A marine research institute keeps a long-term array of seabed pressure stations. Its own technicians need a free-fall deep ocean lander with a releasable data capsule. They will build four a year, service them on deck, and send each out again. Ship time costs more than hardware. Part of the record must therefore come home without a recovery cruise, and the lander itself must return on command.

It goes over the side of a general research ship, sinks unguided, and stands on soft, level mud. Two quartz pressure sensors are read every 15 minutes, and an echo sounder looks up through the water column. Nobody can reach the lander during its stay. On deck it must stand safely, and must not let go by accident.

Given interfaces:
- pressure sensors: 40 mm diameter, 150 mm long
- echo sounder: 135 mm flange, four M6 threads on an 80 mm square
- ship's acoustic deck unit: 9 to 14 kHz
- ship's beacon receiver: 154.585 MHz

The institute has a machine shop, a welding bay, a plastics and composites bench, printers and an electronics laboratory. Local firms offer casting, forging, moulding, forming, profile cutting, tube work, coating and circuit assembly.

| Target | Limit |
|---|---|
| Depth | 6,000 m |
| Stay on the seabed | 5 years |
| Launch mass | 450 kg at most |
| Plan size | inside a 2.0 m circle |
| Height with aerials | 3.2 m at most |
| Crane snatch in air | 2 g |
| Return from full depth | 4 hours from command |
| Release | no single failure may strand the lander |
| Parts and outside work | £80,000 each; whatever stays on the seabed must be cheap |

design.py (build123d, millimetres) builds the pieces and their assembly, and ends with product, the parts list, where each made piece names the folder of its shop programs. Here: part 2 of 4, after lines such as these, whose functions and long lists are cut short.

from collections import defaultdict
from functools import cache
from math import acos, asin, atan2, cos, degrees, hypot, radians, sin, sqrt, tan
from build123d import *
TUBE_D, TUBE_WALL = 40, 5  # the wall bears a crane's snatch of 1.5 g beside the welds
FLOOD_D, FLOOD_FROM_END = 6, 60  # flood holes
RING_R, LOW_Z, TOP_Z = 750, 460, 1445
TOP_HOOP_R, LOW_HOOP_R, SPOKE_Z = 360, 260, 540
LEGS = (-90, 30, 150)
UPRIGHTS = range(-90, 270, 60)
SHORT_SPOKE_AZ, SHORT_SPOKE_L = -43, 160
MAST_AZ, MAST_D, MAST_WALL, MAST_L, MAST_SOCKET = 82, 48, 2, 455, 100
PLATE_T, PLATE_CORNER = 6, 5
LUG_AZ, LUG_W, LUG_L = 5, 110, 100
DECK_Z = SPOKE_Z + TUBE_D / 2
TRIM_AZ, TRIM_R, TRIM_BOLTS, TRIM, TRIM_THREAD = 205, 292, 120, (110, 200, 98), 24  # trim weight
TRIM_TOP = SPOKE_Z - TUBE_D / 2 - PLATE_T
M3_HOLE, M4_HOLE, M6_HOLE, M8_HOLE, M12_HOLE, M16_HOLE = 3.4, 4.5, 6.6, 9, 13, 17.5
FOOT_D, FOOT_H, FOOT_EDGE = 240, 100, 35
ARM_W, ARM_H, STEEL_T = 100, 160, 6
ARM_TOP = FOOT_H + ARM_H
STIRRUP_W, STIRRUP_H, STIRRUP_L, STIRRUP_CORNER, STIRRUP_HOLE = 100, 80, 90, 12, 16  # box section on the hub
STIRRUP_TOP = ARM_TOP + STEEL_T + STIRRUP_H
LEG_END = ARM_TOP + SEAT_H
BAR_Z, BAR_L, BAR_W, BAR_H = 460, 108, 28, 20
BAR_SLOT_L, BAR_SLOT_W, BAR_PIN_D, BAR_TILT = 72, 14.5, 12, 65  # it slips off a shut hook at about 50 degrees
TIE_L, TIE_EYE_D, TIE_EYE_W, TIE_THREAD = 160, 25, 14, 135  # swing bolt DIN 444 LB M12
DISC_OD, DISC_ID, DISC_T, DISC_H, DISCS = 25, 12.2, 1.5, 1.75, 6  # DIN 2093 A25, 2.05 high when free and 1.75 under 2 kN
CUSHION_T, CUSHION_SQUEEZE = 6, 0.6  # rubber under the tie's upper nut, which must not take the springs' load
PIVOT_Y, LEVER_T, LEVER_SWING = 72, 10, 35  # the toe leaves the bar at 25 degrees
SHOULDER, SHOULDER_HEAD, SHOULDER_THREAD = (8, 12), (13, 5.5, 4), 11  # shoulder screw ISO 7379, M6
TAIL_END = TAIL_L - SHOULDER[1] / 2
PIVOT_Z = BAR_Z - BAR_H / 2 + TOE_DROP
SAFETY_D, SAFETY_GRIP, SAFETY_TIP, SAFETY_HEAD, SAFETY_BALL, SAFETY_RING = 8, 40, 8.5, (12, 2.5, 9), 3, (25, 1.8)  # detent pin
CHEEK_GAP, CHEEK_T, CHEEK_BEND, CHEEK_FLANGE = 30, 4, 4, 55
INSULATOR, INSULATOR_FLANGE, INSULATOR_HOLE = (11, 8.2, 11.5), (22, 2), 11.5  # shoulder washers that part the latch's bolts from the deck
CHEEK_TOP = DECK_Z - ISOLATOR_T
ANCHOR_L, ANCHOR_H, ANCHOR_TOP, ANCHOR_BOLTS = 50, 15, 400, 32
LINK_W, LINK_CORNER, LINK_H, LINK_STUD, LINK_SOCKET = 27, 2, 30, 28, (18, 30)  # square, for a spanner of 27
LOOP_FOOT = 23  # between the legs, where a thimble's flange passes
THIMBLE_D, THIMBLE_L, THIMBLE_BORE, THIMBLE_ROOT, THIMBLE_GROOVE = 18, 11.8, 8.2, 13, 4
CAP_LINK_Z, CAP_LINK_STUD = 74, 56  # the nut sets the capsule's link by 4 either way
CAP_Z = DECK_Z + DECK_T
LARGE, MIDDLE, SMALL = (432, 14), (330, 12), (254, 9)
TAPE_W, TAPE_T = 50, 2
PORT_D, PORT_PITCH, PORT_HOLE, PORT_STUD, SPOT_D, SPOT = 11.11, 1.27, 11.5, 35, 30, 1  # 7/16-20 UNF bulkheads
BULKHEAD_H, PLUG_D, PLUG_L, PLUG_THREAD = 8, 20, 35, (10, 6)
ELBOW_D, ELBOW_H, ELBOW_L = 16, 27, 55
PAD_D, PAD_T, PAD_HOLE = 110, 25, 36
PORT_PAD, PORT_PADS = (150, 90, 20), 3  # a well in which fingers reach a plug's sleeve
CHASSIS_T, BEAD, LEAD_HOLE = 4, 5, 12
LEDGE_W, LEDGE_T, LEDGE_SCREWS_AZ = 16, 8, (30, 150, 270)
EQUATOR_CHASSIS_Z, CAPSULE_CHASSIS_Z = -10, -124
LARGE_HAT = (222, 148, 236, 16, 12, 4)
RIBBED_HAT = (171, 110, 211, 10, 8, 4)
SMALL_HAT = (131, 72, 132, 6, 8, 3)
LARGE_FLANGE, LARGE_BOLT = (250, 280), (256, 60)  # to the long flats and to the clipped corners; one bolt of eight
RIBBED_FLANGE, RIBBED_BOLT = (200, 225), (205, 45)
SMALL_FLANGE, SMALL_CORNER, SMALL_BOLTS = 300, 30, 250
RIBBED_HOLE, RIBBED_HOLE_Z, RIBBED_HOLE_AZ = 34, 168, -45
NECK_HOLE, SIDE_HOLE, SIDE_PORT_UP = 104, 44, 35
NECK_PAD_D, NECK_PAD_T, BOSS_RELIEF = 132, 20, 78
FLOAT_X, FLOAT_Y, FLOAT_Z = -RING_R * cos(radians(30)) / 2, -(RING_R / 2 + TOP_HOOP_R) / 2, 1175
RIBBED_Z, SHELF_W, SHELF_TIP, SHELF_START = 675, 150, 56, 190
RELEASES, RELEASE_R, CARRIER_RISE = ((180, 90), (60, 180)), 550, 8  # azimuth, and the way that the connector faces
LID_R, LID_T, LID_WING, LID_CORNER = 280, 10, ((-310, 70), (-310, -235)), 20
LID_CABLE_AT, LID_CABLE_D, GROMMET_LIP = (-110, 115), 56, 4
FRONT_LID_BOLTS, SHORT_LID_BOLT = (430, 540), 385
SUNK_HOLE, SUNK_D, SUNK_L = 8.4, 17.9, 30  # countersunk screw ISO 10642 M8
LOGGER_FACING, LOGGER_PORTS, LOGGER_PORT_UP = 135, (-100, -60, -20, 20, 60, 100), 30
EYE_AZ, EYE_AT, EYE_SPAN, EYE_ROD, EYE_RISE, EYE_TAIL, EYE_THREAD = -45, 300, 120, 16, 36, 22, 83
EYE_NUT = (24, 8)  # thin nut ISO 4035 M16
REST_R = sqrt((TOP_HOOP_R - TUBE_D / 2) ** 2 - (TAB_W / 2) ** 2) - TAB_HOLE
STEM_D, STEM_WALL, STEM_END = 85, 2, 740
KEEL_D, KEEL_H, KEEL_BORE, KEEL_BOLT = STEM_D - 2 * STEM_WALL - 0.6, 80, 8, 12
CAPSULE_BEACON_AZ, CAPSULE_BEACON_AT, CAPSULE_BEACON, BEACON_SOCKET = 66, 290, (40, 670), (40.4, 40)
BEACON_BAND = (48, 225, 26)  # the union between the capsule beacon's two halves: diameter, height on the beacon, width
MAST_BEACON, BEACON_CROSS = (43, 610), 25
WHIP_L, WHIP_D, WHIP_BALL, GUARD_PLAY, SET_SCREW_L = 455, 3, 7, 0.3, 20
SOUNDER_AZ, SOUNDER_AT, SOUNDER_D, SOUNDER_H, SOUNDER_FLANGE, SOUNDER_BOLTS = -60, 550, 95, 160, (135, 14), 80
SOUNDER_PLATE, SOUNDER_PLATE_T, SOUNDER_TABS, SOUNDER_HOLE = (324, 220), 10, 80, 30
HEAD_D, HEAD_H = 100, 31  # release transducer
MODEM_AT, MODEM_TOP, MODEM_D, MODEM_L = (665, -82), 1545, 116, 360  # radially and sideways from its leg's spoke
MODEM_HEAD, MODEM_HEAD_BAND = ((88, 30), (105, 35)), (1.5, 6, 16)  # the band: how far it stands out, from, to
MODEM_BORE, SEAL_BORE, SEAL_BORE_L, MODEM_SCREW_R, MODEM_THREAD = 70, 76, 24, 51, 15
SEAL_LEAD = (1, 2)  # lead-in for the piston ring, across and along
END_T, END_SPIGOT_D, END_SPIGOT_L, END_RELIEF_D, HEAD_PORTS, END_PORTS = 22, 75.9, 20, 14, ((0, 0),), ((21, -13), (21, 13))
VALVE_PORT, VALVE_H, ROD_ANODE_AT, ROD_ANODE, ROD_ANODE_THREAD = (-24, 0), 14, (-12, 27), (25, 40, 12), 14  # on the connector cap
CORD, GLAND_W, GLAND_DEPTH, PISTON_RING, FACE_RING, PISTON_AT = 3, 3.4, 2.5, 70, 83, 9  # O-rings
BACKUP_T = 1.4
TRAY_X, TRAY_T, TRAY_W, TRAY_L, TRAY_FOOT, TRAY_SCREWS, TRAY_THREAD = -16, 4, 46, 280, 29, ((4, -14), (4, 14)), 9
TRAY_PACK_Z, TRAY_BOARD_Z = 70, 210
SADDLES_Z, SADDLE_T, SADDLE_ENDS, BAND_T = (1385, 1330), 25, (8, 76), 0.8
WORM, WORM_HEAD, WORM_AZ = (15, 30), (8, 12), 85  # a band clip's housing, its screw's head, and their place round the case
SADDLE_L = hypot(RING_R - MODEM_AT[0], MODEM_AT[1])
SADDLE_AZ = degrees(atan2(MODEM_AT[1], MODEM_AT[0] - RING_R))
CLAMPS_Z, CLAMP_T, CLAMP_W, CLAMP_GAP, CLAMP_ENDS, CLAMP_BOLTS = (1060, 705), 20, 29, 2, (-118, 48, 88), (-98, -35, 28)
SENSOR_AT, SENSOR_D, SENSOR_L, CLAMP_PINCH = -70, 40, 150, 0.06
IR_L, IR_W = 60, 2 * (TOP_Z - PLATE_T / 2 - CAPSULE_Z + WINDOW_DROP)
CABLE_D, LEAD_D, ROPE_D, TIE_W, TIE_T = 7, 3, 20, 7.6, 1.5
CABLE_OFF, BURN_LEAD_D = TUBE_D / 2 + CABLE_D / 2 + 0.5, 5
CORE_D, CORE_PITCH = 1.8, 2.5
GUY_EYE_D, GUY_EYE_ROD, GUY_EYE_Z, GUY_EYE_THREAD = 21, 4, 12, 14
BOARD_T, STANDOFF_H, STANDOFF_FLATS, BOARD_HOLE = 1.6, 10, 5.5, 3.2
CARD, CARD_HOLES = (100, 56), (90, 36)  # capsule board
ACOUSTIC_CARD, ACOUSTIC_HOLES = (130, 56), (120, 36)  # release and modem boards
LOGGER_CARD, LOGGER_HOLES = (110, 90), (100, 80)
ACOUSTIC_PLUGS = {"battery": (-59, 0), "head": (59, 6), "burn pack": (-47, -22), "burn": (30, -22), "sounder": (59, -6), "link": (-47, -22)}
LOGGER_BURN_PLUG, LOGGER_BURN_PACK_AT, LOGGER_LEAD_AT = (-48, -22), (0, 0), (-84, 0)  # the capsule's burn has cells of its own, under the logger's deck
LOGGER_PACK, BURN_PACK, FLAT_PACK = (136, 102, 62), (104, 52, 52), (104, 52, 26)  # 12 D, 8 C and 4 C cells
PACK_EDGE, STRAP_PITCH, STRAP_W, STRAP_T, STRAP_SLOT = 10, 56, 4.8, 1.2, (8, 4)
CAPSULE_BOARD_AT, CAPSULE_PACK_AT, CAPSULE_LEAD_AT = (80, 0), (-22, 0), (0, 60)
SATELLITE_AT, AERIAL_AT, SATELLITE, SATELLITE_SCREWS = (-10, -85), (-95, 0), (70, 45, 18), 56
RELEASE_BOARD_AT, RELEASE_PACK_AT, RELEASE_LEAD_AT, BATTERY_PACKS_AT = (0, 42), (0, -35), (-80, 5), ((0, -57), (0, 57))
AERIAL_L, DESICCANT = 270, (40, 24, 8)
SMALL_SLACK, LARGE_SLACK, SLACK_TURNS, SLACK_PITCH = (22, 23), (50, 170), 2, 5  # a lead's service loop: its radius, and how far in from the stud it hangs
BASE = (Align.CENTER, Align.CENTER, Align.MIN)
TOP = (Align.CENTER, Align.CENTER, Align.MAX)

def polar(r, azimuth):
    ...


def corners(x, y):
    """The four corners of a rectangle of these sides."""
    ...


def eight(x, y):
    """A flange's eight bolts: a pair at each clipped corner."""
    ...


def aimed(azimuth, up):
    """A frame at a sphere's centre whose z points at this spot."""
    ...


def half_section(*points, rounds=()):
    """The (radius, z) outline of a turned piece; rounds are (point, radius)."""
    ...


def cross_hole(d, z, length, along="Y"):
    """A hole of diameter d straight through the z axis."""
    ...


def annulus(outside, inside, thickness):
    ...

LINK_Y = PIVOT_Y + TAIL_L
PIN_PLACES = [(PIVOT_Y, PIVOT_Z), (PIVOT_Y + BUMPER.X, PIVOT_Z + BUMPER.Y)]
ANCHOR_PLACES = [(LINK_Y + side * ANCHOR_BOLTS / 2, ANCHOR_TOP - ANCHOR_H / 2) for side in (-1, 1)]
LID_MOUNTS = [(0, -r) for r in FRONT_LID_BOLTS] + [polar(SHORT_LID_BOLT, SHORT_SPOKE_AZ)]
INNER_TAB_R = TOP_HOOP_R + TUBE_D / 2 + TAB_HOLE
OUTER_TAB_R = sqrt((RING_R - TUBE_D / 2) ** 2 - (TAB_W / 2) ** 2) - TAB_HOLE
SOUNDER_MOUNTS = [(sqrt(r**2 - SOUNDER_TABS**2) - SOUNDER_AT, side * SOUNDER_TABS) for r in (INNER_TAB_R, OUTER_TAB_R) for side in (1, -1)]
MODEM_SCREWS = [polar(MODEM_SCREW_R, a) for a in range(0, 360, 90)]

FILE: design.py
def make_sounder_plate():
    with BuildPart() as plate:
        with BuildSketch():
            RectangleRounded(*SOUNDER_PLATE, 2 * PLATE_CORNER)
        extrude(amount=SOUNDER_PLATE_T)
        Hole(SOUNDER_HOLE / 2)
        with Locations(*corners(SOUNDER_BOLTS, SOUNDER_BOLTS)):
            Hole(M6_HOLE / 2)
        with Locations(*SOUNDER_MOUNTS):
            Hole(M8_HOLE / 2)
    return plate.part


def make_modem_tube():
    """Pressure case for 600 bar, bored at each end for a piston seal."""
    end = [(SEAL_BORE / 2 + SEAL_LEAD[0], 0), (SEAL_BORE / 2, SEAL_LEAD[1]), (SEAL_BORE / 2, SEAL_BORE_L), (MODEM_BORE / 2, SEAL_BORE_L)]
    with BuildPart() as tube:
        revolve(half_section((MODEM_D / 2, 0), (MODEM_D / 2, MODEM_L), *[(r, MODEM_L - z) for r, z in end], *reversed(end)), Axis.Z)
        for face in (Location(), Pos(0, 0, MODEM_L) * Rot(180, 0, 0)):
            with Locations(*[face * Pos(*at) for at in MODEM_SCREWS]):
                Cylinder(6 / 2, MODEM_THREAD, align=BASE, mode=Mode.SUBTRACT)  # tapped M6
                Cylinder(5 / 2, MODEM_THREAD + 4, align=BASE, mode=Mode.SUBTRACT)
    return tube.part


def end_cap(ports, tray_screws=(), anodes=()):
    """z = 0 seats on the tube's end. It has a face O-ring, a piston O-ring with a backup ring, and 7/16-20 UNF ports."""
    r, groove = END_SPIGOT_D / 2, SEAL_BORE / 2 - GLAND_DEPTH
    near, far = GLAND_W / 2 - PISTON_AT, -GLAND_W / 2 - PISTON_AT - BACKUP_T
    with BuildPart() as cap:
        revolve(half_section((0, -END_SPIGOT_L), (r - SEAL_LEAD[0], -END_SPIGOT_L), (r, SEAL_LEAD[1] - END_SPIGOT_L), (r, far), (groove, far), (groove, near), (r, near), (r, 0),
                             (MODEM_D / 2, 0), (MODEM_D / 2, END_T - 1), (MODEM_D / 2 - 1, END_T), (0, END_T)), Axis.Z)
        with BuildSketch():
            Circle((FACE_RING + CORD + GLAND_W) / 2)
            Circle((FACE_RING + CORD - GLAND_W) / 2, mode=Mode.SUBTRACT)
        extrude(amount=GLAND_DEPTH, mode=Mode.SUBTRACT)
        with Locations(*MODEM_SCREWS):
            Hole(M6_HOLE / 2)
        with Locations(*ports):
            Hole(PORT_D / 2)
            Cylinder(END_RELIEF_D / 2, END_SPIGOT_L, align=TOP, mode=Mode.SUBTRACT)
        for x, y in tray_screws:
            with Locations((x, y, -END_SPIGOT_L)):
                Cylinder(4 / 2, TRAY_THREAD, align=BASE, mode=Mode.SUBTRACT)  # tapped M4
                Cylinder(3.3 / 2, TRAY_THREAD + 3, align=BASE, mode=Mode.SUBTRACT)
        for x, y in anodes:
            with Locations((x, y, END_T)):
                Cylinder(8 / 2, ROD_ANODE_THREAD, align=TOP, mode=Mode.SUBTRACT)  # tapped M8, and left bare
                Cylinder(6.8 / 2, ROD_ANODE_THREAD + 4, align=TOP, mode=Mode.SUBTRACT)
    return cap.part


def make_head_cap():
    return end_cap(HEAD_PORTS)


def make_connector_cap():
    return end_cap([*END_PORTS, VALVE_PORT], TRAY_SCREWS, [ROD_ANODE_AT])


def make_tray():
    """Stands on the connector cap, with the modem's cells and board."""
    with BuildPart() as tray:
        with BuildSketch(Plane.XZ):
            inside = TRAY_X + TRAY_T
            Polygon((TRAY_X, 0), (TRAY_X + TRAY_FOOT, 0), (TRAY_X + TRAY_FOOT, TRAY_T), (inside, TRAY_T), (inside, TRAY_L), (TRAY_X, TRAY_L), align=None)
            fillet(vertices().sort_by_distance((TRAY_X, 0, 0))[0], 2 * TRAY_T)
            fillet(vertices().sort_by_distance((inside, TRAY_T, 0))[0], TRAY_T)
        extrude(amount=TRAY_W / 2, both=True)
        with Locations(*TRAY_SCREWS):
            Hole(M4_HOLE / 2)
        with Locations(*[Plane.YZ * Pos(y, TRAY_BOARD_Z + z) for z, y in corners(*ACOUSTIC_HOLES)]):
            Hole(M3_HOLE / 2)
    return tray.part


def make_saddle():
    """Fills the band between a leg, at the origin, and the modem's case."""
    lean = asin((MODEM_D - TUBE_D) / 2 / SADDLE_L)
    ends = [(x, TUBE_D / 2 / cos(lean) + x * tan(lean)) for x in SADDLE_ENDS]
    with BuildPart() as saddle:
        with BuildSketch():
            Polygon(*[(x, -y) for x, y in ends], *reversed(ends), align=None)
            Circle(TUBE_D / 2, mode=Mode.SUBTRACT)
            with Locations((SADDLE_L, 0)):
                Circle(MODEM_D / 2, mode=Mode.SUBTRACT)
        extrude(amount=SADDLE_T)
    return saddle.part


def clamp_half(hole):
    """A clamp and its cap grip a leg, at the origin, and a pressure sensor."""
    back, shoulder, tip = CLAMP_ENDS
    with BuildPart() as clamp:
        with BuildSketch():
            Polygon((back, CLAMP_GAP / 2), (tip, CLAMP_GAP / 2), (tip, CLAMP_W / 4), (shoulder, CLAMP_W), (back, CLAMP_W), align=None)
            Circle((TUBE_D - CLAMP_PINCH) / 2, mode=Mode.SUBTRACT)
            with Locations((SENSOR_AT, 0)):
                Circle((SENSOR_D - CLAMP_PINCH) / 2, mode=Mode.SUBTRACT)
        extrude(amount=CLAMP_T)
        with Locations(*[Plane.XZ * Pos(x, CLAMP_T / 2) for x in CLAMP_BOLTS]):
            Hole(hole / 2)
    return clamp.part


def make_clamp():
    return clamp_half(6)  # tapped M6


def make_clamp_cap():
    return clamp_half(M6_HOLE)


# ================================================================ Chassis and boards


def chassis_radius(sphere, z):
    return int(sqrt((sphere[0] / 2 - sphere[1]) ** 2 - z**2) - BEAD)


def around(at, offsets):
    return [(at[0] + x, at[1] + y) for x, y in offsets]


def ledge_screws(sphere, z):
    return [polar(chassis_radius(sphere, z - LEDGE_T) - LEDGE_W / 2, a) for a in LEDGE_SCREWS_AZ]


def ledge(sphere, z):
    """The ring that is bonded into a sphere under a deck at z. The deck is screwed to it, and lifts out with its cells."""
    radius = chassis_radius(sphere, z - LEDGE_T)
    with BuildPart() as ring:
        add(annulus(2 * radius, 2 * (radius - LEDGE_W), LEDGE_T))
        with Locations(*ledge_screws(sphere, z)):
            Hole(4 / 2)  # tapped M4
    return ring.part


def make_ledge_254():
    return ledge(SMALL, EQUATOR_CHASSIS_Z)


def make_ledge_330():
    return ledge(MIDDLE, EQUATOR_CHASSIS_Z)


def make_ledge_432():
    return ledge(LARGE, CAPSULE_CHASSIS_Z)


def chassis(sphere, z, holes=(), packs=()):
    """A phenolic laminate deck. holes: (d, places); packs: (place, size), each with four slots for its straps."""
    with BuildPart() as deck:
        with BuildSketch():
            Circle(chassis_radius(sphere, z))
            for at, size in packs:
                with Locations(*around(at, corners(STRAP_PITCH, size[1] + STRAP_SLOT[1]))):
                    SlotOverall(*STRAP_SLOT, mode=Mode.SUBTRACT)
        extrude(amount=CHASSIS_T)
        for d, places in [*holes, (M4_HOLE, ledge_screws(sphere, z))]:
            with Locations(*places):
                Hole(d / 2)
    return deck.part


SATELLITE_HOLES = around(SATELLITE_AT, [(side * SATELLITE_SCREWS / 2, 0) for side in (1, -1)])


def make_release_chassis():
    return chassis(SMALL, EQUATOR_CHASSIS_Z, [(M3_HOLE, around(RELEASE_BOARD_AT, corners(*ACOUSTIC_HOLES))), (LEAD_HOLE, [RELEASE_LEAD_AT])], [(RELEASE_PACK_AT, BURN_PACK)])


def make_logger_chassis():
    return chassis(SMALL, EQUATOR_CHASSIS_Z, [(M3_HOLE, corners(*LOGGER_HOLES)), (LEAD_HOLE, [LOGGER_LEAD_AT])], [(LOGGER_BURN_PACK_AT, FLAT_PACK)])


def make_battery_chassis():
    return chassis(MIDDLE, EQUATOR_CHASSIS_Z, [(LEAD_HOLE, [AERIAL_AT])], [(at, LOGGER_PACK) for at in BATTERY_PACKS_AT])


def make_capsule_chassis():
    holes = [(M3_HOLE, around(CAPSULE_BOARD_AT, corners(*CARD_HOLES)) + SATELLITE_HOLES), (M6_HOLE, [AERIAL_AT]), (LEAD_HOLE, [CAPSULE_LEAD_AT])]
    return chassis(LARGE, CAPSULE_CHASSIS_Z, holes, [(CAPSULE_PACK_AT, FLAT_PACK)])


def bare_board(size, holes):
    with BuildPart() as board:
        Box(*size, BOARD_T, align=BASE)
        with Locations(*corners(*holes)):
            Hole(BOARD_HOLE / 2)
    return board.part


def make_acoustic_board():
    return bare_board(ACOUSTIC_CARD, ACOUSTIC_HOLES)


def make_modem_board():
    return bare_board(ACOUSTIC_CARD, ACOUSTIC_HOLES)


def make_capsule_board():
    return bare_board(CARD, CARD_HOLES)


def make_logger_board():
    return bare_board(LOGGER_CARD, LOGGER_HOLES)


# ================================================================ Bought units

POLE = [(0, 90)]
RELEASE_PORTS = POLE + [(0, SIDE_PORT_UP)]
LOGGER_PORT_PLACES = [(a, LOGGER_PORT_UP) for a in LOGGER_PORTS]


def make_hemisphere(sphere, ports=()):
    """Borosilicate glass, with a drilled port that is spot-faced on both sides at each (azimuth, elevation)."""
    outside, inside = sphere[0] / 2, sphere[0] / 2 - sphere[1]
    with BuildPart() as glass:
        with BuildSketch(Plane.XZ):
            Circle(outside)
            Circle(inside, mode=Mode.SUBTRACT)
            Rectangle(outside + 1, outside + 1, align=(Align.MIN, Align.MIN), mode=Mode.INTERSECT)
        revolve(axis=Axis.Z)
        for port in ports:
            with Locations(aimed(*port) * Pos(0, 0, inside + 0.2)):
                Cylinder(SPOT_D / 2, SPOT_D, align=TOP, mode=Mode.SUBTRACT)
                Cylinder(PORT_HOLE / 2, SPOT_D, align=BASE, mode=Mode.SUBTRACT)
            with Locations(aimed(*port) * Pos(0, 0, outside - SPOT)):
                Cylinder(SPOT_D / 2, SPOT_D, align=BASE, mode=Mode.SUBTRACT)
    return glass.part


def make_seam_tape(sphere):
    with BuildPart() as tape:
        with BuildSketch(Plane.XZ):
            Circle(sphere[0] / 2 + TAPE_T)
            Circle(sphere[0] / 2, mode=Mode.SUBTRACT)
            Rectangle(sphere[0], TAPE_W, align=(Align.MIN, Align.CENTER), mode=Mode.INTERSECT)
        revolve(axis=Axis.Z)
    return tape.part


def make_float_sphere():
    """As it is sold: closed in its maker's vacuum chamber and taped, so it has no port."""
    outside = LARGE[0] / 2
    with BuildPart() as glass:
        with BuildSketch(Plane.XZ):
            Circle(outside + TAPE_T)
            Rectangle(2 * LARGE[0], TAPE_W, mode=Mode.INTERSECT)
            Circle(outside)
            Circle(outside - LARGE[1], mode=Mode.SUBTRACT)
            Rectangle(LARGE[0], 2 * LARGE[0], align=(Align.MIN, Align.CENTER), mode=Mode.INTERSECT)
        revolve(axis=Axis.Z)
    return glass.part


def make_bead(sphere, z):
    """The soft bond between the glass and the ledge under a deck at z."""
    with BuildPart() as bead:
        with BuildSketch(Plane.XZ):
            Circle(sphere[0] / 2 - sphere[1])
            with Locations((chassis_radius(sphere, z - LEDGE_T) + 0.03, z)):
                Rectangle(sphere[0], LEDGE_T, align=(Align.MIN, Align.MAX), mode=Mode.INTERSECT)
        revolve(axis=Axis.Z)
    return bead.part


def hexagon(flats, z=0):
    with BuildSketch(Plane.XY.offset(z)) as section:
        RegularPolygon(flats / 2, 6, major_radius=False)
    return section.sketch


def plug_socket(z):
    """The room that a cable plug screws into, under a face at z."""
    with Locations((0, 0, z)):
        return Cylinder(PLUG_THREAD[0] / 2, PLUG_THREAD[1] + 1, align=TOP, mode=Mode.PRIVATE)


def make_bulkhead():
    with BuildPart() as bulkhead:
        extrude(hexagon(19), BULKHEAD_H)
        Cylinder(PORT_D / 2, PORT_STUD, align=TOP)
        add(plug_socket(BULKHEAD_H), mode=Mode.SUBTRACT)
    return bulkhead.part


def make_plug():
    with BuildPart() as plug:
        revolve(half_section((CABLE_D / 2, -PLUG_THREAD[1]), (PLUG_THREAD[0] / 2, -PLUG_THREAD[1]), (PLUG_THREAD[0] / 2, 0), (PLUG_D / 2, 0), (PLUG_D / 2, PLUG_L / 2),
                             (CABLE_D / 2 + 2, PLUG_L), (CABLE_D / 2, PLUG_L)), Axis.Z)
    return plug.part


def make_angle_connector():
    """Its lead leaves along x."""
    with BuildPart() as elbow:
        Cylinder(PLUG_D / 2, ELBOW_H + PLUG_D / 2, align=BASE)
        fillet(edges().sort_by(Axis.Z)[-1], PLUG_D / 4)
        Cylinder(PLUG_THREAD[0] / 2, PLUG_THREAD[1], align=TOP)
        with Locations(Plane.YZ * Pos(0, ELBOW_H)):
            Cone(ELBOW_D / 2, CABLE_D / 2 + 2, ELBOW_L, align=BASE)
    return elbow.part


def make_eye_bolt():
    with BuildPart() as eye:
        Cylinder(GUY_EYE_D / 3, GUY_EYE_ROD, align=BASE)
        Cylinder(6 / 2, GUY_EYE_THREAD, align=TOP)
        with Locations((0, 0, GUY_EYE_Z)):
            Torus((GUY_EYE_D - GUY_EYE_ROD) / 2, GUY_EYE_ROD / 2, rotation=(90, 0, 0))
    return eye.part


def make_vacuum_port():
    with BuildPart() as port:
        extrude(hexagon(19), 5)
        Cylinder(PORT_D / 2, PORT_STUD, align=TOP)
    return port.part


def make_relief_valve():
    """Lets gas out of the modem's case; the sea presses it shut. Its poppet is pulled before the case is opened."""
    with BuildPart() as valve:
        extrude(hexagon(19), BULKHEAD_H)
        Cylinder(16 / 2, VALVE_H, align=BASE)
        Cylinder(PORT_D / 2, END_T, align=TOP)
    return valve.part


def make_rod_anode():
    d, length, stud = ROD_ANODE
    with BuildPart() as anode:
        Cylinder(d / 2, length, align=BASE)
        chamfer(edges().sort_by(Axis.Z)[-1], 2)
        Cylinder(8 / 2, stud, align=TOP)
    return anode.part


def make_port_nut():
    with BuildPart() as nut:
        Cylinder(SPOT_D / 2 - 1, 4, align=BASE)
        extrude(hexagon(17, 4), 7)
        Hole(PORT_D / 2)
    return nut.part


def make_release_head():
    with BuildPart() as head:
        boss, r = SPOT_D / 2 - 1, HEAD_D / 2
        revolve(half_section((0, -PORT_STUD), (PORT_D / 2, -PORT_STUD), (PORT_D / 2, 0), (boss, 0), (boss, 3), (r, 3), (r, HEAD_H), (0, HEAD_H), rounds=[((r, HEAD_H), 6)]), Axis.Z)
    return head.part


def make_modem_head():
    (neck_d, neck_h), (head_d, head_h) = MODEM_HEAD
    r, top = head_d / 2, neck_h + head_h
    with BuildPart() as head:
        revolve(half_section((0, -END_T), (PORT_D / 2, -END_T), (PORT_D / 2, 0), (neck_d / 2, 0), (neck_d / 2, neck_h), (r, neck_h), (r, top), (0, top), rounds=[((r, top), 6)]), Axis.Z)
    return head.part


def make_boot_band():
    """Clamps the modem transducer's boot, and comes with it."""
    (_, (head_d, _)), (out, start, end) = MODEM_HEAD, MODEM_HEAD_BAND
    return annulus(head_d + 2 * out, head_d, end - start)


def make_sounder():
    (flange_d, flange_h), r = SOUNDER_FLANGE, SOUNDER_D / 2
    with BuildPart() as sounder:
        revolve(half_section((0, 0), (flange_d / 2, 0), (flange_d / 2, flange_h), (r - 4, flange_h), (r - 4, 3 * flange_h), (r + 2, 3 * flange_h), (r + 2, 3.5 * flange_h),
                             (r, 3.5 * flange_h), (r, SOUNDER_H), (0, SOUNDER_H), rounds=[((r, SOUNDER_H), 4)]), Axis.Z)
        with Locations(*corners(SOUNDER_BOLTS, SOUNDER_BOLTS)):
            Hole(6 / 2)
        add(plug_socket(PLUG_THREAD[1] + 1), mode=Mode.SUBTRACT)
    return sounder.part


def make_pressure_sensor():
    with BuildPart() as sensor:
        Cylinder(SENSOR_D / 2, SENSOR_L, align=BASE)
        chamfer(edges().filter_by(GeomType.CIRCLE), 2)
        extrude(hexagon(14), -10)  # the port, open to the sea below
        Cylinder(1.5, 10, align=TOP, mode=Mode.SUBTRACT)
        add(plug_socket(SENSOR_L), mode=Mode.SUBTRACT)
    return sensor.part


def make_infrared_head():
    with BuildPart() as head:
        Box(IR_L, IR_W, IR_W, align=TOP)
        fillet(edges().filter_by(Axis.X), 8)
        Hole(8 / 2, 16)
        with Locations(Plane.YZ.offset(IR_L / -2) * Pos(0, -IR_W / 2)):
            Cylinder(IR_W / 3, 2, align=BASE, mode=Mode.SUBTRACT)  # its window
    return head.part


def beacon(size):
    with BuildPart() as body:
        Cylinder(size[0] / 2, size[1], align=BASE)
        chamfer(edges().filter_by(GeomType.CIRCLE), 2)
        with Locations((0, 0, size[1])):
            Hole(6 / 2, 12)  # for the whip
    return body.part


def make_mast_beacon():
    with BuildPart() as body:
        add(beacon(MAST_BEACON))
        add(cross_hole(M6_HOLE, BEACON_CROSS, MAST_D, "X"), mode=Mode.SUBTRACT)
    return body.part


def make_capsule_beacon():
    with BuildPart() as body:
        add(beacon(CAPSULE_BEACON))
        with Locations((0, 0, BEACON_BAND[1])):
            Cylinder(BEACON_BAND[0] / 2, BEACON_BAND[2], align=BASE)
        Cylinder(8 / 2, 24, align=BASE, mode=Mode.SUBTRACT)
    return body.part


def make_whip():
    with BuildPart() as whip:
        revolve(half_section((0, -10), (3, -10), (3, 0), (15, 0), (15, 16), (5, 30), (WHIP_D / 2, 45), (WHIP_D / 2, WHIP_L), (0, WHIP_L)), Axis.Z)
        with Locations((0, 0, WHIP_L)):
            Sphere(WHIP_BALL / 2)
    return whip.part


def make_link_holder(stud):
    """The potted end of a burn link, with its cathode, an M8 stud whose square head fills its foot, and along x a wet-mate socket for the lead's plug."""
    with BuildPart() as holder:
        with BuildSketch():
            RectangleRounded(LINK_W, LINK_W, LINK_CORNER)
        extrude(amount=LINK_H)
        Cylinder(8 / 2, stud, align=TOP)
        with Locations(Plane.YZ * Pos(0, LINK_H / 2)):
            Cylinder(LINK_SOCKET[0] / 2, LINK_SOCKET[1], align=BASE)
            with Locations((0, 0, LINK_SOCKET[1])):
                Cylinder(PLUG_THREAD[0] / 2, PLUG_THREAD[1] + 1, align=TOP, mode=Mode.SUBTRACT)
    return holder.part


def make_link_loop(wire, thimble_z):
    """A burn link's wire round a thimble. Each leg is wired to the socket, and is bare where it leaves the holder. The current eats both bare ends,
    the second on its own once the first has parted, so the loop goes with its thimble and nothing has to bend."""
    core, sheath, bare = wire
    r, foot = (THIMBLE_ROOT + sheath) / 2, Vector(LOOP_FOOT / 2, 0, LINK_H)
    reach = Vector(foot.X, foot.Z - thimble_z)
    x, z = polar(r, degrees(atan2(reach.Y, reach.X) + acos(r / reach.length)))
    touch = Vector(x, 0, thimble_z + z)
    leg = Plane(foot, z_dir=touch - foot)
    with BuildPart() as loop:
        with BuildLine():
            Line(leg.offset(bare).origin, touch)
            TangentArc(touch, (0, 0, thimble_z + r), tangent=leg.z_dir)
        with BuildSketch(leg.offset(bare)):
            Circle(sheath / 2)
        sweep()
        with Locations(leg):
            Cylinder(core / 2, 2 * bare)
        split(bisect_by=Plane.XY.offset(LINK_H))
        mirror(about=Plane.YZ)
    return loop.part


def make_safety_pin():
    """A detent pin."""
    (shoulder_d, shoulder_h, tab), (ring_d, wire_d) = SAFETY_HEAD, SAFETY_RING
    with BuildPart() as pin:
        Cylinder(SAFETY_D / 2, SAFETY_GRIP + SAFETY_TIP, align=TOP)
        chamfer(edges().sort_by(Axis.Z)[0], 1.2)
        Cylinder(shoulder_d / 2, shoulder_h, align=BASE)
        Cylinder(SAFETY_D / 2, shoulder_h + tab, align=BASE)
        with Locations(Pos(0, SAFETY_D / 2 - 0.6 * SAFETY_BALL, -SAFETY_GRIP - SAFETY_BALL / 2) * Rot(-90, 0, 0)):
            Cylinder(0.55 * SAFETY_BALL, SAFETY_D, align=BASE, mode=Mode.SUBTRACT)
            Sphere(SAFETY_BALL / 2)
        with Locations((0, 0, shoulder_h + (tab + ring_d) / 2)):
            Torus((ring_d - wire_d) / 2, wire_d / 2, rotation=(90, 0, 0))
    return pin.part


def make_insulator():
    d, bore, length = INSULATOR
    with BuildPart() as washer:
        Cylinder(INSULATOR_FLANGE[0] / 2, INSULATOR_FLANGE[1], align=BASE)
        Cylinder(d / 2, length, align=TOP)
        Hole(bore / 2)
    return washer.part


def make_tie():
    with BuildPart() as tie:
        Cylinder(12 / 2, TIE_L, align=TOP)
        add(cross_hole(TIE_EYE_D, 0, TIE_EYE_W, "X"))
        add(cross_hole(BAR_PIN_D + 0.1, 0, TIE_EYE_D, "X"), mode=Mode.SUBTRACT)  # eased to swing on the pin
    return tie.part


def make_disc_spring():
    with BuildPart() as disc:
        revolve(half_section((DISC_OD / 2, 0), (DISC_OD / 2, DISC_T), (DISC_ID / 2, DISC_H), (DISC_ID / 2, DISC_H - DISC_T)), Axis.Z)
    return disc.part


def make_pack(size):
    with BuildPart() as pack:
        Box(*size, align=BASE)
        fillet(edges().filter_by(Axis.X), PACK_EDGE)
    return pack.part


def make_strap(size):
    """A cable tie round cells of this size and the deck that they lie on."""
    with BuildPart() as strap:
        with BuildSketch(Plane.YZ):
            with Locations((0, (size[2] - CHASSIS_T) / 2)):
                RectangleRounded(size[1] + 2 * STRAP_T, size[2] + CHASSIS_T + 2 * STRAP_T, STRAP_T)
                Rectangle(size[1], size[2] + CHASSIS_T, mode=Mode.SUBTRACT)
        extrude(amount=STRAP_W / 2, both=True)
    return strap.part


def band(radius, distance, thickness, width, lock=None):
    """A strap round a cage tube, at the origin, and a second round thing along x; lock is the size of its head, if it has one."""
    lean = 90 + degrees(asin((radius - TUBE_D / 2) / distance))
    with BuildPart() as strap:
        for grow, mode in ((thickness, Mode.ADD), (0, Mode.SUBTRACT)):
            (x0, y0), (x1, y1) = polar(TUBE_D / 2 + grow, lean), polar(radius + grow, lean)
            with BuildSketch():
                with BuildLine():
                    ThreePointArc((x0, y0), (-TUBE_D / 2 - grow, 0), (x0, -y0))
                    Line((x0, -y0), (distance + x1, -y1))
                    ThreePointArc((distance + x1, -y1), (distance + radius + grow, 0), (distance + x1, y1))
                    Line((distance + x1, y1), (x0, y0))
                make_face()
            extrude(amount=width, dir=(0, 0, 1), mode=mode)
        if lock:
            with Locations(Rot(0, 0, lean) * Pos(TUBE_D / 2 + thickness / 2, -distance / 3)):
                Box(*lock, width, align=(Align.MIN, Align.CENTER, Align.MIN))
    return strap.part


def make_band_clamp():
    """Its worm housing, with the screw's hexagon head, lies on the outer side of the modem's case."""
    (d, length), (flats, head) = WORM, WORM_HEAD
    with BuildPart() as clip:
        add(band(MODEM_D / 2, SADDLE_L, BAND_T, SADDLE_T))
        with Locations(Pos(SADDLE_L, 0, SADDLE_T / 2) * Rot(0, 0, WORM_AZ) * Pos(MODEM_D / 2 + BAND_T / 2, 0) * Rot(90, 0, 0)):
            Box(d / 2, d, length, align=(Align.MIN, Align.CENTER, Align.CENTER))
            with Locations((d / 2, 0)):
                Cylinder(d / 2, length)
                add(extrude(hexagon(flats, length / 2), head, mode=Mode.PRIVATE))
    return clip.part


def make_cable_tie():
    return band(CABLE_D / 2 + 0.3, CABLE_OFF, TIE_T, TIE_W, (7, 10))

def make_trim_weight():
    """Floats the cage upright once the ballast is gone."""
    with BuildPart() as weight:
        Box(*TRIM, align=TOP)
        fillet(edges().filter_by(Axis.Z) + edges().group_by(Axis.Z)[0], 8)
        with GridLocations(0, TRIM_BOLTS, 1, 2):
            Hole(8 / 2, TRIM_THREAD)
    return weight.part


def make_grommet():
    r, top = LID_CABLE_D / 2, LID_T + GROMMET_LIP
    with BuildPart() as grommet:
        revolve(half_section((r - GROMMET_LIP, -GROMMET_LIP), (r + GROMMET_LIP, -GROMMET_LIP), (r + GROMMET_LIP, 0), (r, 0), (r, LID_T), (r + GROMMET_LIP, LID_T),
                             (r + GROMMET_LIP, top), (r - GROMMET_LIP, top), rounds=[((r - GROMMET_LIP, z), GROMMET_LIP) for z in (-GROMMET_LIP, top)]), Axis.Z)
    return grommet.part


def make_tube_plug():
    with BuildPart() as plug:
        Cylinder(TUBE_D / 2, 4, align=BASE)
        fillet(edges().sort_by(Axis.Z)[-1], 3)
        Cylinder(TUBE_D / 2 - TUBE_WALL + 0.5, 15, align=TOP)  # squeezed into the bore
        Cylinder(TUBE_D / 2 - 2 * TUBE_WALL, 15, align=TOP, mode=Mode.SUBTRACT)
        Hole(FLOOD_D / 2)
    return plug.part


def make_satellite_modem():
    with BuildPart() as modem:
        Box(*SATELLITE, align=BASE)
        fillet(edges().filter_by(Axis.Z), 3)
        with GridLocations(SATELLITE_SCREWS, 0, 2, 1):
            Cylinder(3 / 2, 6, align=BASE, mode=Mode.SUBTRACT)
    return modem.part


def make_aerial():
    with BuildPart() as aerial:
        revolve(half_section((0, -14), (3, -14), (3, 0), (10, 0), (10, 12), (4, 12), (4, AERIAL_L - 60), (10, AERIAL_L - 60), (10, AERIAL_L), (0, AERIAL_L)), Axis.Z)
    return aerial.part


def make_desiccant():
    with BuildPart() as bag:
        Box(*DESICCANT, align=BASE)
        fillet(edges().group_by(Axis.Z)[-1], 3)
    return bag.part


# ---- Standard parts
FLANGED = {6: (10, 6.6, 14.2, 7.3), 8: (13, 8.1, 18, 9.4), 12: (18, 11.5, 26, 13.8), 16: (24, 14.4, 34.5, 18.3)}  # DIN 6921 and 6927: flats, head, flange, nut
CAP_HEADS = {4: (7, 3), 6: (10, 5), 16: (24, 14)}  # ISO 4762: head and key
WASHER = (12, 6.4, 1.6)  # ISO 7089 M6


def flanged_hexagon(d, height):
    flats, _, flange, _ = FLANGED[d]
    with BuildPart() as head:
        extrude(hexagon(flats), height)
        Cylinder(flange / 2, 0.2 * d, align=BASE)
    return head.part


def make_bolt(d, length):
    with BuildPart() as bolt:
        add(flanged_hexagon(d, FLANGED[d][1]))
        Cylinder(d / 2, length, align=TOP)
    return bolt.part


def make_nut(d):
    with BuildPart() as nut:
        add(flanged_hexagon(d, FLANGED[d][3]))
        Hole(d / 2)
    return nut.part


def make_cap_screw(d, length):
    with BuildPart() as screw:
        Cylinder(CAP_HEADS[d][0] / 2, d, align=BASE)
        Cylinder(d / 2, length, align=TOP)
        extrude(hexagon(CAP_HEADS[d][1], d), -0.55 * d, mode=Mode.SUBTRACT)
    return screw.part


def make_thin_nut():
    with BuildPart() as nut:
        extrude(hexagon(EYE_NUT[0]), EYE_NUT[1])
        Hole(EYE_ROD / 2)
    return nut.part


def make_shoulder_screw():
    (d, length), (head_d, head_h, key) = SHOULDER, SHOULDER_HEAD
    with BuildPart() as screw:
        revolve(half_section((0, -SHOULDER_THREAD), (3, -SHOULDER_THREAD), (3, 0), (d / 2, 0), (d / 2, length), (head_d / 2, length), (head_d / 2, length + head_h), (0, length + head_h)), Axis.Z)
        extrude(hexagon(key, length + head_h), -0.6 * head_h, mode=Mode.SUBTRACT)
    return screw.part


def make_sunk_screw():
    with BuildPart() as screw:
        revolve(half_section((0, -SUNK_L), (4, -SUNK_L), (4, 4 - SUNK_D / 2), (SUNK_D / 2, 0), (0, 0)), Axis.Z)
        extrude(hexagon(5), -3.5, mode=Mode.SUBTRACT)
    return screw.part


def make_set_screw():
    with BuildPart() as screw:
        Cylinder(6 / 2, SET_SCREW_L, align=TOP)
        chamfer(edges().sort_by(Axis.Z)[0], 0.6)
        extrude(hexagon(3), -4, mode=Mode.SUBTRACT)
    return screw.part


def make_pan_screw(length):
    with BuildPart() as screw:
        revolve(half_section((0, -length), (1.5, -length), (1.5, 0), (2.8, 0), (2.8, 1.1), (1.6, 2.4), (0, 2.4)), Axis.Z)
        with Locations((0, 0, 2.4)):
            for turn in (0, 90):
                Box(3, 0.7, 1.3, rotation=(0, 0, turn), align=TOP, mode=Mode.SUBTRACT)
    return screw.part


def make_standoff():
    with BuildPart() as standoff:
        Cylinder(0.59 * STANDOFF_FLATS, STANDOFF_H, align=BASE)
        chamfer(standoff.edges().filter_by(GeomType.CIRCLE), 0.08 * STANDOFF_FLATS)
        with BuildSketch():
            RegularPolygon(STANDOFF_FLATS / 2, 6, major_radius=False, rotation=30)
        extrude(amount=STANDOFF_H, mode=Mode.INTERSECT)
        Hole(3 / 2)
    return standoff.part


def make_bar_pin():
    with BuildPart() as pin:
        Cylinder(BAR_PIN_D / 2, BAR_W, align=BASE)
        chamfer(edges().filter_by(GeomType.CIRCLE), 1.2)
    return pin.part


def make_backup_ring():
    return annulus(SEAL_BORE, SEAL_BORE - 2 * GLAND_DEPTH, BACKUP_T)


def make_o_ring(bore):
    with BuildPart() as ring:
        Torus((bore + CORD) / 2, CORD / 2)
    return ring.part


# ================================================================ Where each copy goes, and in which order

PLACES, BODIES, JOINS, ORDER, CABLES = defaultdict(list), defaultdict(list), [], [], []
UP, DOWN, FLIP = (0, 0, 1), (0, 0, -1), Rot(180, 0, 0)


def point(frame, *xyz):
    return (frame * Pos(*xyz)).position


def heading(frame, way):
    return point(frame, *way) - frame.position


def numbers(vector):
    return [round(v, 3) for v in vector]


def radial(azimuth):
    return Rot(0, 0, azimuth)


def join(kind, first, *others):
    JOINS.extend([first, other, kind] for other in others)


class Group:
    """Pieces that are built up together on the bench, in a frame of their own."""

    def __init__(self, name, frame=Location(), body="cage"):
        self.name, self.frame, self.body, self.steps = name, frame, body, []

    def place(self, piece, at, body=None):
        PLACES[piece].append(self.frame * at)
        name = f"{piece}-{len(PLACES[piece])}"
        BODIES[body or self.body].append(name)
        return name

    def step(self, copies, way=None, travel=60, path=None, **words):
        if path:
            words["path"] = [numbers(heading(self.frame, move)) for move in path]
        elif way and self.steps:
            words.update({"from": numbers(heading(self.frame, way)), "travel": travel})
        self.steps.append({"put": copies, **words})

    def put(self, piece, at=Location(), way="own", travel=60, body=None, **words):
        """One copy. It comes along its own z unless a way or a path is given."""
        name = self.place(piece, at, body)
        self.step([name], None if "in_place" in words else tuple(heading(at, UP)) if way == "own" else way, travel, **words)
        return name

    def put_all(self, piece, places, travel=60, body=None):
        """Copies that come the same way and don't touch each other."""
        names = [self.place(piece, at, body) for at in places]
        self.step(names, tuple(heading(places[0], UP)), travel)
        return names

    def bolt(self, d, length, heads, grip=None, room=2):
        """Flange bolts under these heads and, where a grip is given, their lock nuts. Every screw without a nut is set with thread locker."""
        bolts = self.put_all(f"Bolt M{d}x{length}", heads, length + room)
        if grip:
            self.put_all(f"Nut M{d}", [head * Pos(0, 0, -grip) * FLIP for head in heads], length - grip + room)
        return bolts

    def take(self, group, way=None, travel=60, path=None):
        ORDER.append({"group": group.name, "steps": group.steps})
        self.step([f"@{group.name}"], way, travel, path)


def on(places, z, turn=Location()):
    return [Pos(x, y, z) * turn for x, y in places]


def cable(points, d=CABLE_D, finish="black rubber", body="cage"):
    """A cable along these points, with its corners rounded."""
    points = [Vector(p) for p in points]
    legs = [b - a for a, b in zip(points, points[1:])]
    through = [(points[0], legs[0])]
    for k, (corner, before, after) in enumerate(zip(points[1:], legs, legs[1:])):
        room = min(before.length * (0.95 if k == 0 else 0.49), after.length * (0.95 if k == len(legs) - 2 else 0.49))
        lead = min(room, max(5 * d * tan(radians(before.get_angle(after)) / 2), 2 * d))
        through += [(corner - before.normalized() * lead, before), (corner + after.normalized() * lead, after)]
    through.append((points[-1], legs[-1]))
    CABLES.append({"d": d, "finish": finish, "through": [[body, numbers(p), numbers(way.normalized())] for p, way in through]})


def out_of(frame, z, reach):
    """The first two points of a cable that leaves a part at z, along the frame's z."""
    return [point(frame, 0, 0, z), point(frame, 0, 0, z + reach)]


def lead(*parts, body="cage"):
    """A loom inside a housing."""
    cable([p for part in parts for p in part], LEAD_D, "grey plastic", body)


def supply_pair(frame, *parts, body="cage"):
    """The red and the black core from a pack, side by side; the red one lies toward this frame's +y, on pin 1."""
    for side, finish in ((1, "red plastic"), (-1, "black plastic")):
        cable([p + heading(frame, (0, side * CORE_PITCH / 2, 0)) for part in parts for p in part], CORE_D, finish, body)


def socket(board, at, reach=22):
    """The last two points of a loom that ends in a plug on a board."""
    return [point(board, *at, BOARD_T + reach), point(board, *at, BOARD_T)]


def pack_lead(pack, size, end=1, reach=16):
    return [point(pack, end * (size[0] / 2 + x), 0, size[2] / 2) for x in (0, reach)]


MODEM_LEG = radial(LEGS[1]) * Pos(RING_R, 0) * radial(SADDLE_AZ)  # on the leg, with x toward the modem
TRIM_TABS = [radial(TRIM_AZ + side * degrees(asin(TRIM_BOLTS / 2 / TRIM_R))) * Pos(TRIM_R, 0, TRIM_TOP) * radial(180) for side in (1, -1)]


def welded_cage():
    """TIG welded in a jig from the top down, then painted. Gives the group and the tubes that other things hold on to."""
    cage, spider, tubes = Group("cage weldment"), Group("low spider"), {}
    lying = Rot(0, 90, 0)
    top_hoop = tubes["top hoop"] = cage.put("Top hoop", Pos(0, 0, TOP_Z))
    spokes = {a: cage.put("Top spoke", radial(a) * Pos(TOP_HOOP_R, 0, TOP_Z) * lying) for a in UPRIGHTS}
    top = tubes["top ring"] = [cage.put("Ring half", radial(a) * Pos(0, 0, TOP_Z), (*polar(1, a + 90), 0), 150) for a in (0, 180)]
    half = lambda halves, azimuth: halves[azimuth % 360 > 180]
    join("weld", *top)
    for a in UPRIGHTS:
        tubes[a] = cage.put("Upright", radial(a) * Pos(RING_R, 0, LOW_Z), DOWN)
        join("weld", spokes[a], top_hoop, half(top, a))
        join("weld", tubes[a], half(top, a))
    low_hoop = tubes["low hoop"] = [spider.put("Low hoop half", radial(a) * Pos(0, 0, SPOKE_Z)) for a in (0, 180)]
    join("weld", *low_hoop)
    for a in LEGS:
        post = tubes["post", a] = cage.put("Inner post", radial(a) * Pos(TOP_HOOP_R, 0, SPOKE_Z), DOWN)
        spoke = tubes["spoke", a] = spider.put("Front spoke" if a == LEGS[0] else "Low spoke", radial(a) * Pos(LOW_HOOP_R, 0, SPOKE_Z) * lying)
        join("weld", post, top_hoop, spoke)
        join("weld", spoke, half(low_hoop, a), tubes[a])
    tubes["short"] = spider.put("Short spoke", radial(SHORT_SPOKE_AZ) * Pos(LOW_HOOP_R, 0, SPOKE_Z) * lying)
    join("weld", tubes["short"], low_hoop[1])
    for at, spoke in zip(on(LID_MOUNTS, SPOKE_Z - TUBE_D / 2), [tubes["spoke", LEGS[0]]] * len(FRONT_LID_BOLTS) + [tubes["short"]]):
        join("weld", spoke, spider.put("Sleeve", at))
    join("weld", spider.put("Deck", Pos(0, 0, DECK_Z)), *low_hoop)
    for at in TRIM_TABS:
        join("weld", low_hoop[1], spider.put("Tab", at, DOWN))
    cage.take(spider, DOWN, 150)
    low = [cage.put("Ring half", radial(a) * Pos(0, 0, LOW_Z), DOWN) for a in (0, 180)]
    join("weld", *low)
    for a in UPRIGHTS:
        join("weld", tubes[a], half(low, a))
    for a in LEGS:
        join("weld", half(low, a), cage.put("Leg", radial(a) * Pos(RING_R, 0, LEG_END), DOWN))
        bay = radial(a - LEGS[0]) * Pos(FLOAT_X, FLOAT_Y)
        for turn, tube in ((0, tubes["post", a]), (180, tubes[a - 60 if a > LEGS[0] else UPRIGHTS[-1]])):
            toward = tuple(heading(bay * radial(turn), (-1, 0, 0)))
            join("weld", tube, cage.put("Float plate", bay * radial(turn) * Pos(0, PLATE_T / 2, FLOAT_Z) * Rot(90, 0, 0), toward))
            if a == LEGS[0]:
                join("weld", tube, cage.put("Shelf", bay * radial(turn) * Pos(0, 0, RIBBED_Z - RIBBED_HAT[5] - PLATE_T), toward))
    tab_z = TOP_Z - PLATE_T / 2
    for a in (*LEGS, SOUNDER_AZ):
        join("weld", top_hoop, cage.put("Tab", radial(a) * Pos(REST_R, 0, tab_z)))
    for r, turn, ring in ((INNER_TAB_R, 180, top_hoop), (OUTER_TAB_R, 0, top[1])):
        for side in (1, -1):
            join("weld", ring, cage.put("Tab", radial(SOUNDER_AZ + side * degrees(asin(SOUNDER_TABS / r))) * Pos(r, 0, tab_z) * radial(turn)))
    for a, _ in RELEASES:
        join("weld", cage.put("Carrier", radial(a) * Pos(0, 0, TOP_Z + CARRIER_RISE)), top_hoop, top[0])
    join("weld", low[0], cage.put("Lug", radial(LUG_AZ) * Pos(0, 0, LOW_Z - PLATE_T / 2)))
    join("weld", tubes[LEGS[1]], cage.put("Step", MODEM_LEG * Pos(0, 0, MODEM_TOP - MODEM_L - END_T - PLATE_T), tuple(heading(MODEM_LEG, (1, 0, 0)))))
    join("weld", top[0], cage.put("Mast", radial(MAST_AZ) * Pos(RING_R, 0, TOP_Z)))
    return cage, tubes


def welded_ballast():
    """MIG welded and painted; the feet are screwed on."""
    ballast = Group("ballast", body="ballast")
    base = ballast.put("Hub base", Pos(0, 0, FOOT_H - STEEL_T))
    hub = ballast.put("Hub", Pos(0, 0, FOOT_H))
    join("weld", base, hub)
    for a in LEGS:
        lower = ballast.put("Lower flange", radial(a) * Pos(0, 0, FOOT_H))
        web = ballast.put("Web", radial(a) * Pos(0, 0, FOOT_H + STEEL_T), travel=200)
        post = ballast.put("Ballast post", radial(a) * Pos(RING_R, 0, FOOT_H + STEEL_T))
        upper = ballast.put("Upper flange", radial(a) * Pos(0, 0, ARM_TOP - STEEL_T))
        join("weld", lower, base, web, post)
        join("weld", upper, hub, web, post)
        join("weld", web, hub)
    join("weld", ballast.put("Hub top", Pos(0, 0, ARM_TOP)), hub, ballast.put("Stirrup", Pos(0, 0, STIRRUP_TOP - STIRRUP_H / 2)))
    feet = [polar(RING_R, a) for a in LEGS]
    ballast.step([ballast.place("Foot", at) for at in on(feet, 0)], DOWN)
    ballast.put_all("Foot screw", on(feet, FOOT_H + STEEL_T), 200)
    return ballast


SIDES = {"A": radial(0), "B": radial(180)}
KEEL_THIMBLE_Z = STEM_END + KEEL_BOLT - CAP_Z - CAP_LINK_Z  # above the foot of the link's holder
TAIL_THIMBLE_Z = PIVOT_Z - ANCHOR_TOP


def burn_link(name, piece, frame, body, thimble_z, turn=Location()):
    """A burn link with a thimble in its loop. The loop goes with what it held once both of its legs have burnt through."""
    link = Group(name, frame, body)
    holder, loop = link.place(f"{piece} holder", turn, "cage"), link.place(f"{piece} loop", Location())
    link.step([holder, loop])
    belly = LINK_H + 1 + THIMBLE_D / 2
    join("tie", loop, link.put("Thimble", Pos(0, 0, thimble_z) * Rot(90, 0, 0), path=[(0, 0, belly - thimble_z), (0, -2 * THIMBLE_L, 0)]))
    return link


def link_socket(holder):
    """The seat for a plug on a link's holder."""
    return holder * Pos(0, 0, LINK_H / 2) * Rot(0, 90, 0) * Pos(0, 0, LINK_SOCKET[1])


def across(x, y, z):
    """The place of a pin or bolt that passes through the cheeks."""
    return Pos(x, y, z) * Rot(0, 90, 0)


def latch():
    group, toggle = Group("latch"), Group("bar and tie", Pos(0, 0, BAR_Z), "bar")
    bar = toggle.put("Release bar", radial(90))
    toggle.put("Tie", way=UP, travel=TIE_L + BAR_H, body="ballast")
    join("press", bar, toggle.put("Bar pin", across(-BAR_W / 2, 0, 0)))
    toggle.put("Nut M12", Pos(0, 0, STIRRUP_TOP + CUSHION_T - CUSHION_SQUEEZE - BAR_Z), DOWN, 80, "ballast")
    toggle.put("Cushion", Pos(0, 0, STIRRUP_TOP - BAR_Z), DOWN, 80, "ballast")
    group.put("Cheek")
    for name, side in SIDES.items():
        hook = Group(f"lever {name}", side, f"lever {name}")
        lever = hook.put("Lever", Plane((-LEVER_T / 2, PIVOT_Y, PIVOT_Z), (0, 1, 0), (1, 0, 0)).location)
        join("press", lever, *[hook.put("Bush", Pos(0, PIVOT_Y, PIVOT_Z) * Rot(0, tilt, 0) * Pos(0, 0, LEVER_T / 2)) for tilt in (90, -90)])
        hook.take(burn_link(f"link {name}", "Link", side * Pos(0, LINK_Y, ANCHOR_TOP), hook.body, TAIL_THIMBLE_Z, radial(90)), (0, 1, 0), 40)
        hook.put("Shoulder screw", Pos(0, PIVOT_Y + TAIL_END, PIVOT_Z) * Rot(-90, 0, 0), travel=30)
        hook.put("Anchor", Pos(0, LINK_Y, ANCHOR_TOP - ANCHOR_H / 2), DOWN, body="cage")
        hook.put("Nut M8", Pos(0, LINK_Y, ANCHOR_TOP - ANCHOR_H) * FLIP, body="cage")
        group.take(hook, (-1, 0, 0))
    group.take(toggle, (-1, 0, 0))
    group.put("Cheek", radial(180), (-1, 0, 0))
    outside = CHEEK_GAP / 2 + CHEEK_T
    pins = [across(outside, side * y, z) for y, z in PIN_PLACES for side in (1, -1)]
    group.put_all("Latch pin", pins)
    group.put_all("Nut M8", [pin * Pos(0, 0, -2 * outside) * FLIP for pin in pins], 20)
    group.bolt(6, 50, [across(outside, side * y, z) for y, z in ANCHOR_PLACES for side in (1, -1)], 2 * outside)
    group.put("Isolator", Pos(0, 0, CHEEK_TOP))
    return group


def ported(group, piece, sphere, ports, fittings, turn=Location()):
    """A hemisphere with a fitting and its nut in each port. Gives the glass and each fitting's frame."""
    glass, seats = group.put(piece, turn), []
    for port, fitting in zip(ports, fittings):
        seats.append(turn * aimed(*port) * Pos(0, 0, sphere[0] / 2 - SPOT))
        group.put(fitting, seats[-1], travel=PORT_STUD + 5)
        group.put("Port nut", turn * aimed(*port) * Pos(0, 0, sphere[0] / 2 - sphere[1] + 0.2) * FLIP, travel=PORT_STUD)
    return glass, [group.frame * seat for seat in seats]


def stud_end(seat, reach=16):
    return out_of(seat * FLIP, PORT_STUD, reach)


def service_loop(seat, slack):
    """A lead from a fitting in a sphere's upper half, coiled in its stud's line. With it that half lifts 250 or more, and a hand reaches the board's sockets."""
    (radius, reach), steps = slack, 6 * SLACK_TURNS
    coil = [polar(radius / cos(radians(30)), -30 - 60 * k) for k in range(steps - 1)] + [polar(1.5 * radius, 10)]  # the last turn runs out wide of the others
    return stud_end(seat)[:1] + [point(seat, x - radius, SLACK_PITCH * k / 6, z - PORT_STUD - reach) for k, (x, z) in enumerate(coil)]


def strap_down(group, piece, size, at, deck):
    pack = group.put(piece, at)
    for side in (1, -1):
        join("tie", group.put(f"{piece} strap", at * Pos(side * STRAP_PITCH / 2, 0), in_place="tied"), pack, deck)
    return group.frame * at


def mount_board(group, piece, at, holes):
    """A board on four standoffs; at lies on the deck's face. Gives the board's frame."""
    feet = [at * Pos(*xy) for xy in corners(*holes)]
    group.put_all("Standoff", feet, 15)
    group.put_all("Deck screw", [foot * Pos(0, 0, -CHASSIS_T) * FLIP for foot in feet], 15)
    group.put(piece, at * Pos(0, 0, STANDOFF_H), travel=20)
    group.put_all("Board screw", [foot * Pos(0, 0, STANDOFF_H + BOARD_T) for foot in feet], 15)
    return group.frame * at * Pos(0, 0, STANDOFF_H)


def close_sphere(group, sphere, z, lower, upper, inside):
    """Bonds a ledge in, screws the chassis to it at z, sets the upper half on, and tapes the seam.
    upper: (group, glass); inside: (group, deck, place of the desiccant)."""
    size, deck = sphere[0], group.frame.inverse() * inside[0].frame
    join("glue", inside[1], inside[0].put("Desiccant", Pos(*inside[2], CHASSIS_T)))
    ring = group.put(f"Ledge {size}", deck * Pos(0, 0, -LEDGE_T), travel=250)
    join("glue", group.put(f"Bead {size}", in_place="poured"), lower, ring)  # laid with a cartridge gun
    group.take(inside[0], UP, 250)
    group.put_all("Chassis screw", [deck * at for at in on(ledge_screws(sphere, z), CHASSIS_T)], 20)
    group.take(upper[0], UP, 250)
    join("glue", group.put(f"Seam tape {size}", in_place="wound"), lower, upper[1])  # the tape only seals; the vacuum drawn through the port holds the dry glass faces together


def encase(name, sphere, shell_piece, pad, *pads_z, halves=(), turn=0):
    """A sphere between its pads, in its two shells; the lower is turned so far. Pads in layers are glued together, and to the sphere's lower and upper half."""
    case = Group(name, sphere.frame, sphere.body)
    case.put(shell_piece, radial(turn) * FLIP)
    below = [case.put(pad, FLIP * Pos(0, 0, z), UP, 300) for z in pads_z]
    case.take(sphere, UP, 300)
    above = [case.put(pad, Pos(0, 0, z)) for z in reversed(pads_z)]
    case.put(shell_piece, travel=300)
    for glass, layers in zip(halves, (below[::-1], above)):
        for pair in zip([glass, *layers], layers):
            join("glue", *pair)
    return case


def mount_float(lander, k):
    frame = radial(120 * k) * Pos(FLOAT_X, FLOAT_Y - PLATE_T / 2 - LARGE_HAT[5], FLOAT_Z) * Rot(90, 0, 0)
    sphere = Group(f"float sphere {k + 1}", frame)
    sphere.put("Glass 432")
    case = encase(f"float {k + 1}", sphere, "Float shell", "Pad", LARGE_HAT[2] - PAD_T)
    heads = on(eight(*LARGE_BOLT), LARGE_HAT[5])
    case.bolt(8, 20, heads[4:], 2 * LARGE_HAT[5])
    dip = 160 if k else 50  # under the upper ring, and over the battery housing
    lander.take(case, path=[tuple(heading(frame, move)) for move in ((0, 0, 200), (0, -dip, 0), (0, 0, 550))])
    lander.bolt(8, 25, [frame * head for head in heads[:4]], 2 * LARGE_HAT[5] + PLATE_T)


def plug_in(group, seat, height=BULKHEAD_H, reach=30, travel=15):
    """Screws a cable's plug into a socket, and gives the cable's first two points."""
    group.put("Plug", group.frame.inverse() * seat * Pos(0, 0, height), travel=travel)
    return out_of(seat, height - PLUG_THREAD[1] - 1, PLUG_THREAD[1] + 1 + PLUG_L + reach)


def angle_plug_in(group, seat, turn, reach=30):
    """The same with a right-angle plug, whose lead leaves at this angle round the socket."""
    at = seat * Pos(0, 0, BULKHEAD_H) * radial(turn)
    group.put("Angle connector", group.frame.inverse() * at, travel=30)
    return [point(at, ELBOW_L + x, 0, ELBOW_H) for x in (0, reach)]


def mount_batteries(lander):
    frame = Pos(FLOAT_X, FLOAT_Y, RIBBED_Z)
    sphere, top, inside = Group("battery sphere", frame), Group("battery sphere's top", frame), Group("battery chassis", frame * Pos(0, 0, EQUATOR_CHASSIS_Z))
    lower, (seat,) = ported(sphere, "Glass 330", MIDDLE, POLE, ["Bulkhead"], FLIP)
    upper, _ = ported(top, "Glass 330", MIDDLE, POLE, ["Vacuum port"])
    deck = inside.put("Battery chassis")
    for at in BATTERY_PACKS_AT:
        pack = strap_down(inside, "Logger pack", LOGGER_PACK, Pos(*at) * FLIP, deck)
        end, side = LOGGER_PACK[0] / 2 + 16, at[1] / abs(at[1])
        slack = [point(inside.frame, x, side * y, z) for x, y, z in ((end, 50, -80), (0, 85, -80), (-end, 40, -80), (-30, 8, -80))]  # lets the deck out far enough to unplug it
        supply_pair(pack, pack_lead(pack, LOGGER_PACK), slack, stud_end(seat, 30)[::-1])
    close_sphere(sphere, MIDDLE, EQUATOR_CHASSIS_Z, lower, (top, upper), (inside, deck, (105, 0)))
    case = encase("battery housing", sphere, "Ribbed shell", "Port pad", *[RIBBED_HAT[2] - (k + 1) * PORT_PAD[2] for k in range(PORT_PADS)], halves=(lower, upper), turn=2 * RIBBED_HOLE_AZ)
    heads = on(eight(*RIBBED_BOLT), RIBBED_HAT[5])
    case.bolt(8, 20, heads[4:], 2 * RIBBED_HAT[5])
    lander.take(case, path=[(0, 0, 30), (0, -700, 0)])
    for head in heads[:4]:
        lander.bolt(8, 25, [frame * head], 2 * RIBBED_HAT[5] + PLATE_T)
    return plug_in(lander, seat, travel=60)


def mount_release(lander, name, azimuth, facing):
    frame = radial(azimuth) * Pos(RELEASE_R, 0, TOP_Z + CARRIER_RISE + PLATE_T + SMALL_HAT[5]) * radial(facing)
    sphere, top = Group(f"release sphere {name}", frame), Group(f"release sphere {name}'s top", frame)
    inside = Group(f"release chassis {name}", frame * Pos(0, 0, EQUATOR_CHASSIS_Z))
    lower, _ = ported(sphere, "Glass 254", SMALL, POLE, ["Vacuum port"], FLIP)
    upper, (head, seat) = ported(top, "Release glass", SMALL, RELEASE_PORTS, ["Release transducer", "Bulkhead"])
    deck = inside.put("Release chassis")
    cells = {"Burn pack": Pos(*RELEASE_PACK_AT) * FLIP, "Flat pack": Pos(*RELEASE_PACK_AT, CHASSIS_T)}
    packs = [inside.put(piece, at) for piece, at in cells.items()]
    for side in (1, -1):
        join("tie", inside.put("Burn pack strap", cells["Burn pack"] * Pos(side * STRAP_PITCH / 2, 0, -FLAT_PACK[2]), in_place="tied"), *packs, deck)
    board = mount_board(inside, "Acoustic board", Pos(*RELEASE_BOARD_AT, CHASSIS_T), ACOUSTIC_HOLES)
    burn, listen = (inside.frame * at for at in cells.values())
    supply_pair(board, pack_lead(burn, BURN_PACK, -1, 22), [point(inside.frame, *RELEASE_LEAD_AT, z) for z in (-26, 48)], socket(board, ACOUSTIC_PLUGS["burn pack"], 32))
    supply_pair(board, pack_lead(listen, FLAT_PACK, -1, 12), [point(listen, -66, 25, 32)], socket(board, ACOUSTIC_PLUGS["battery"]))
    lead(service_loop(head, SMALL_SLACK), socket(board, ACOUSTIC_PLUGS["head"], 30))
    lead(service_loop(seat, SMALL_SLACK), socket(board, ACOUSTIC_PLUGS["burn"]))
    close_sphere(sphere, SMALL, EQUATOR_CHASSIS_Z, lower, (top, upper), (inside, deck, (0, -80)))
    lander.take(encase(f"release {name}", sphere, "Release shell", "Neck pad", SMALL_HAT[2] - NECK_PAD_T), UP, 250)
    for head in on(corners(SMALL_BOLTS, SMALL_BOLTS), SMALL_HAT[5]):
        lander.bolt(8, 25, [frame * head], 2 * SMALL_HAT[5] + PLATE_T, 20)
    return angle_plug_in(lander, seat, 90)
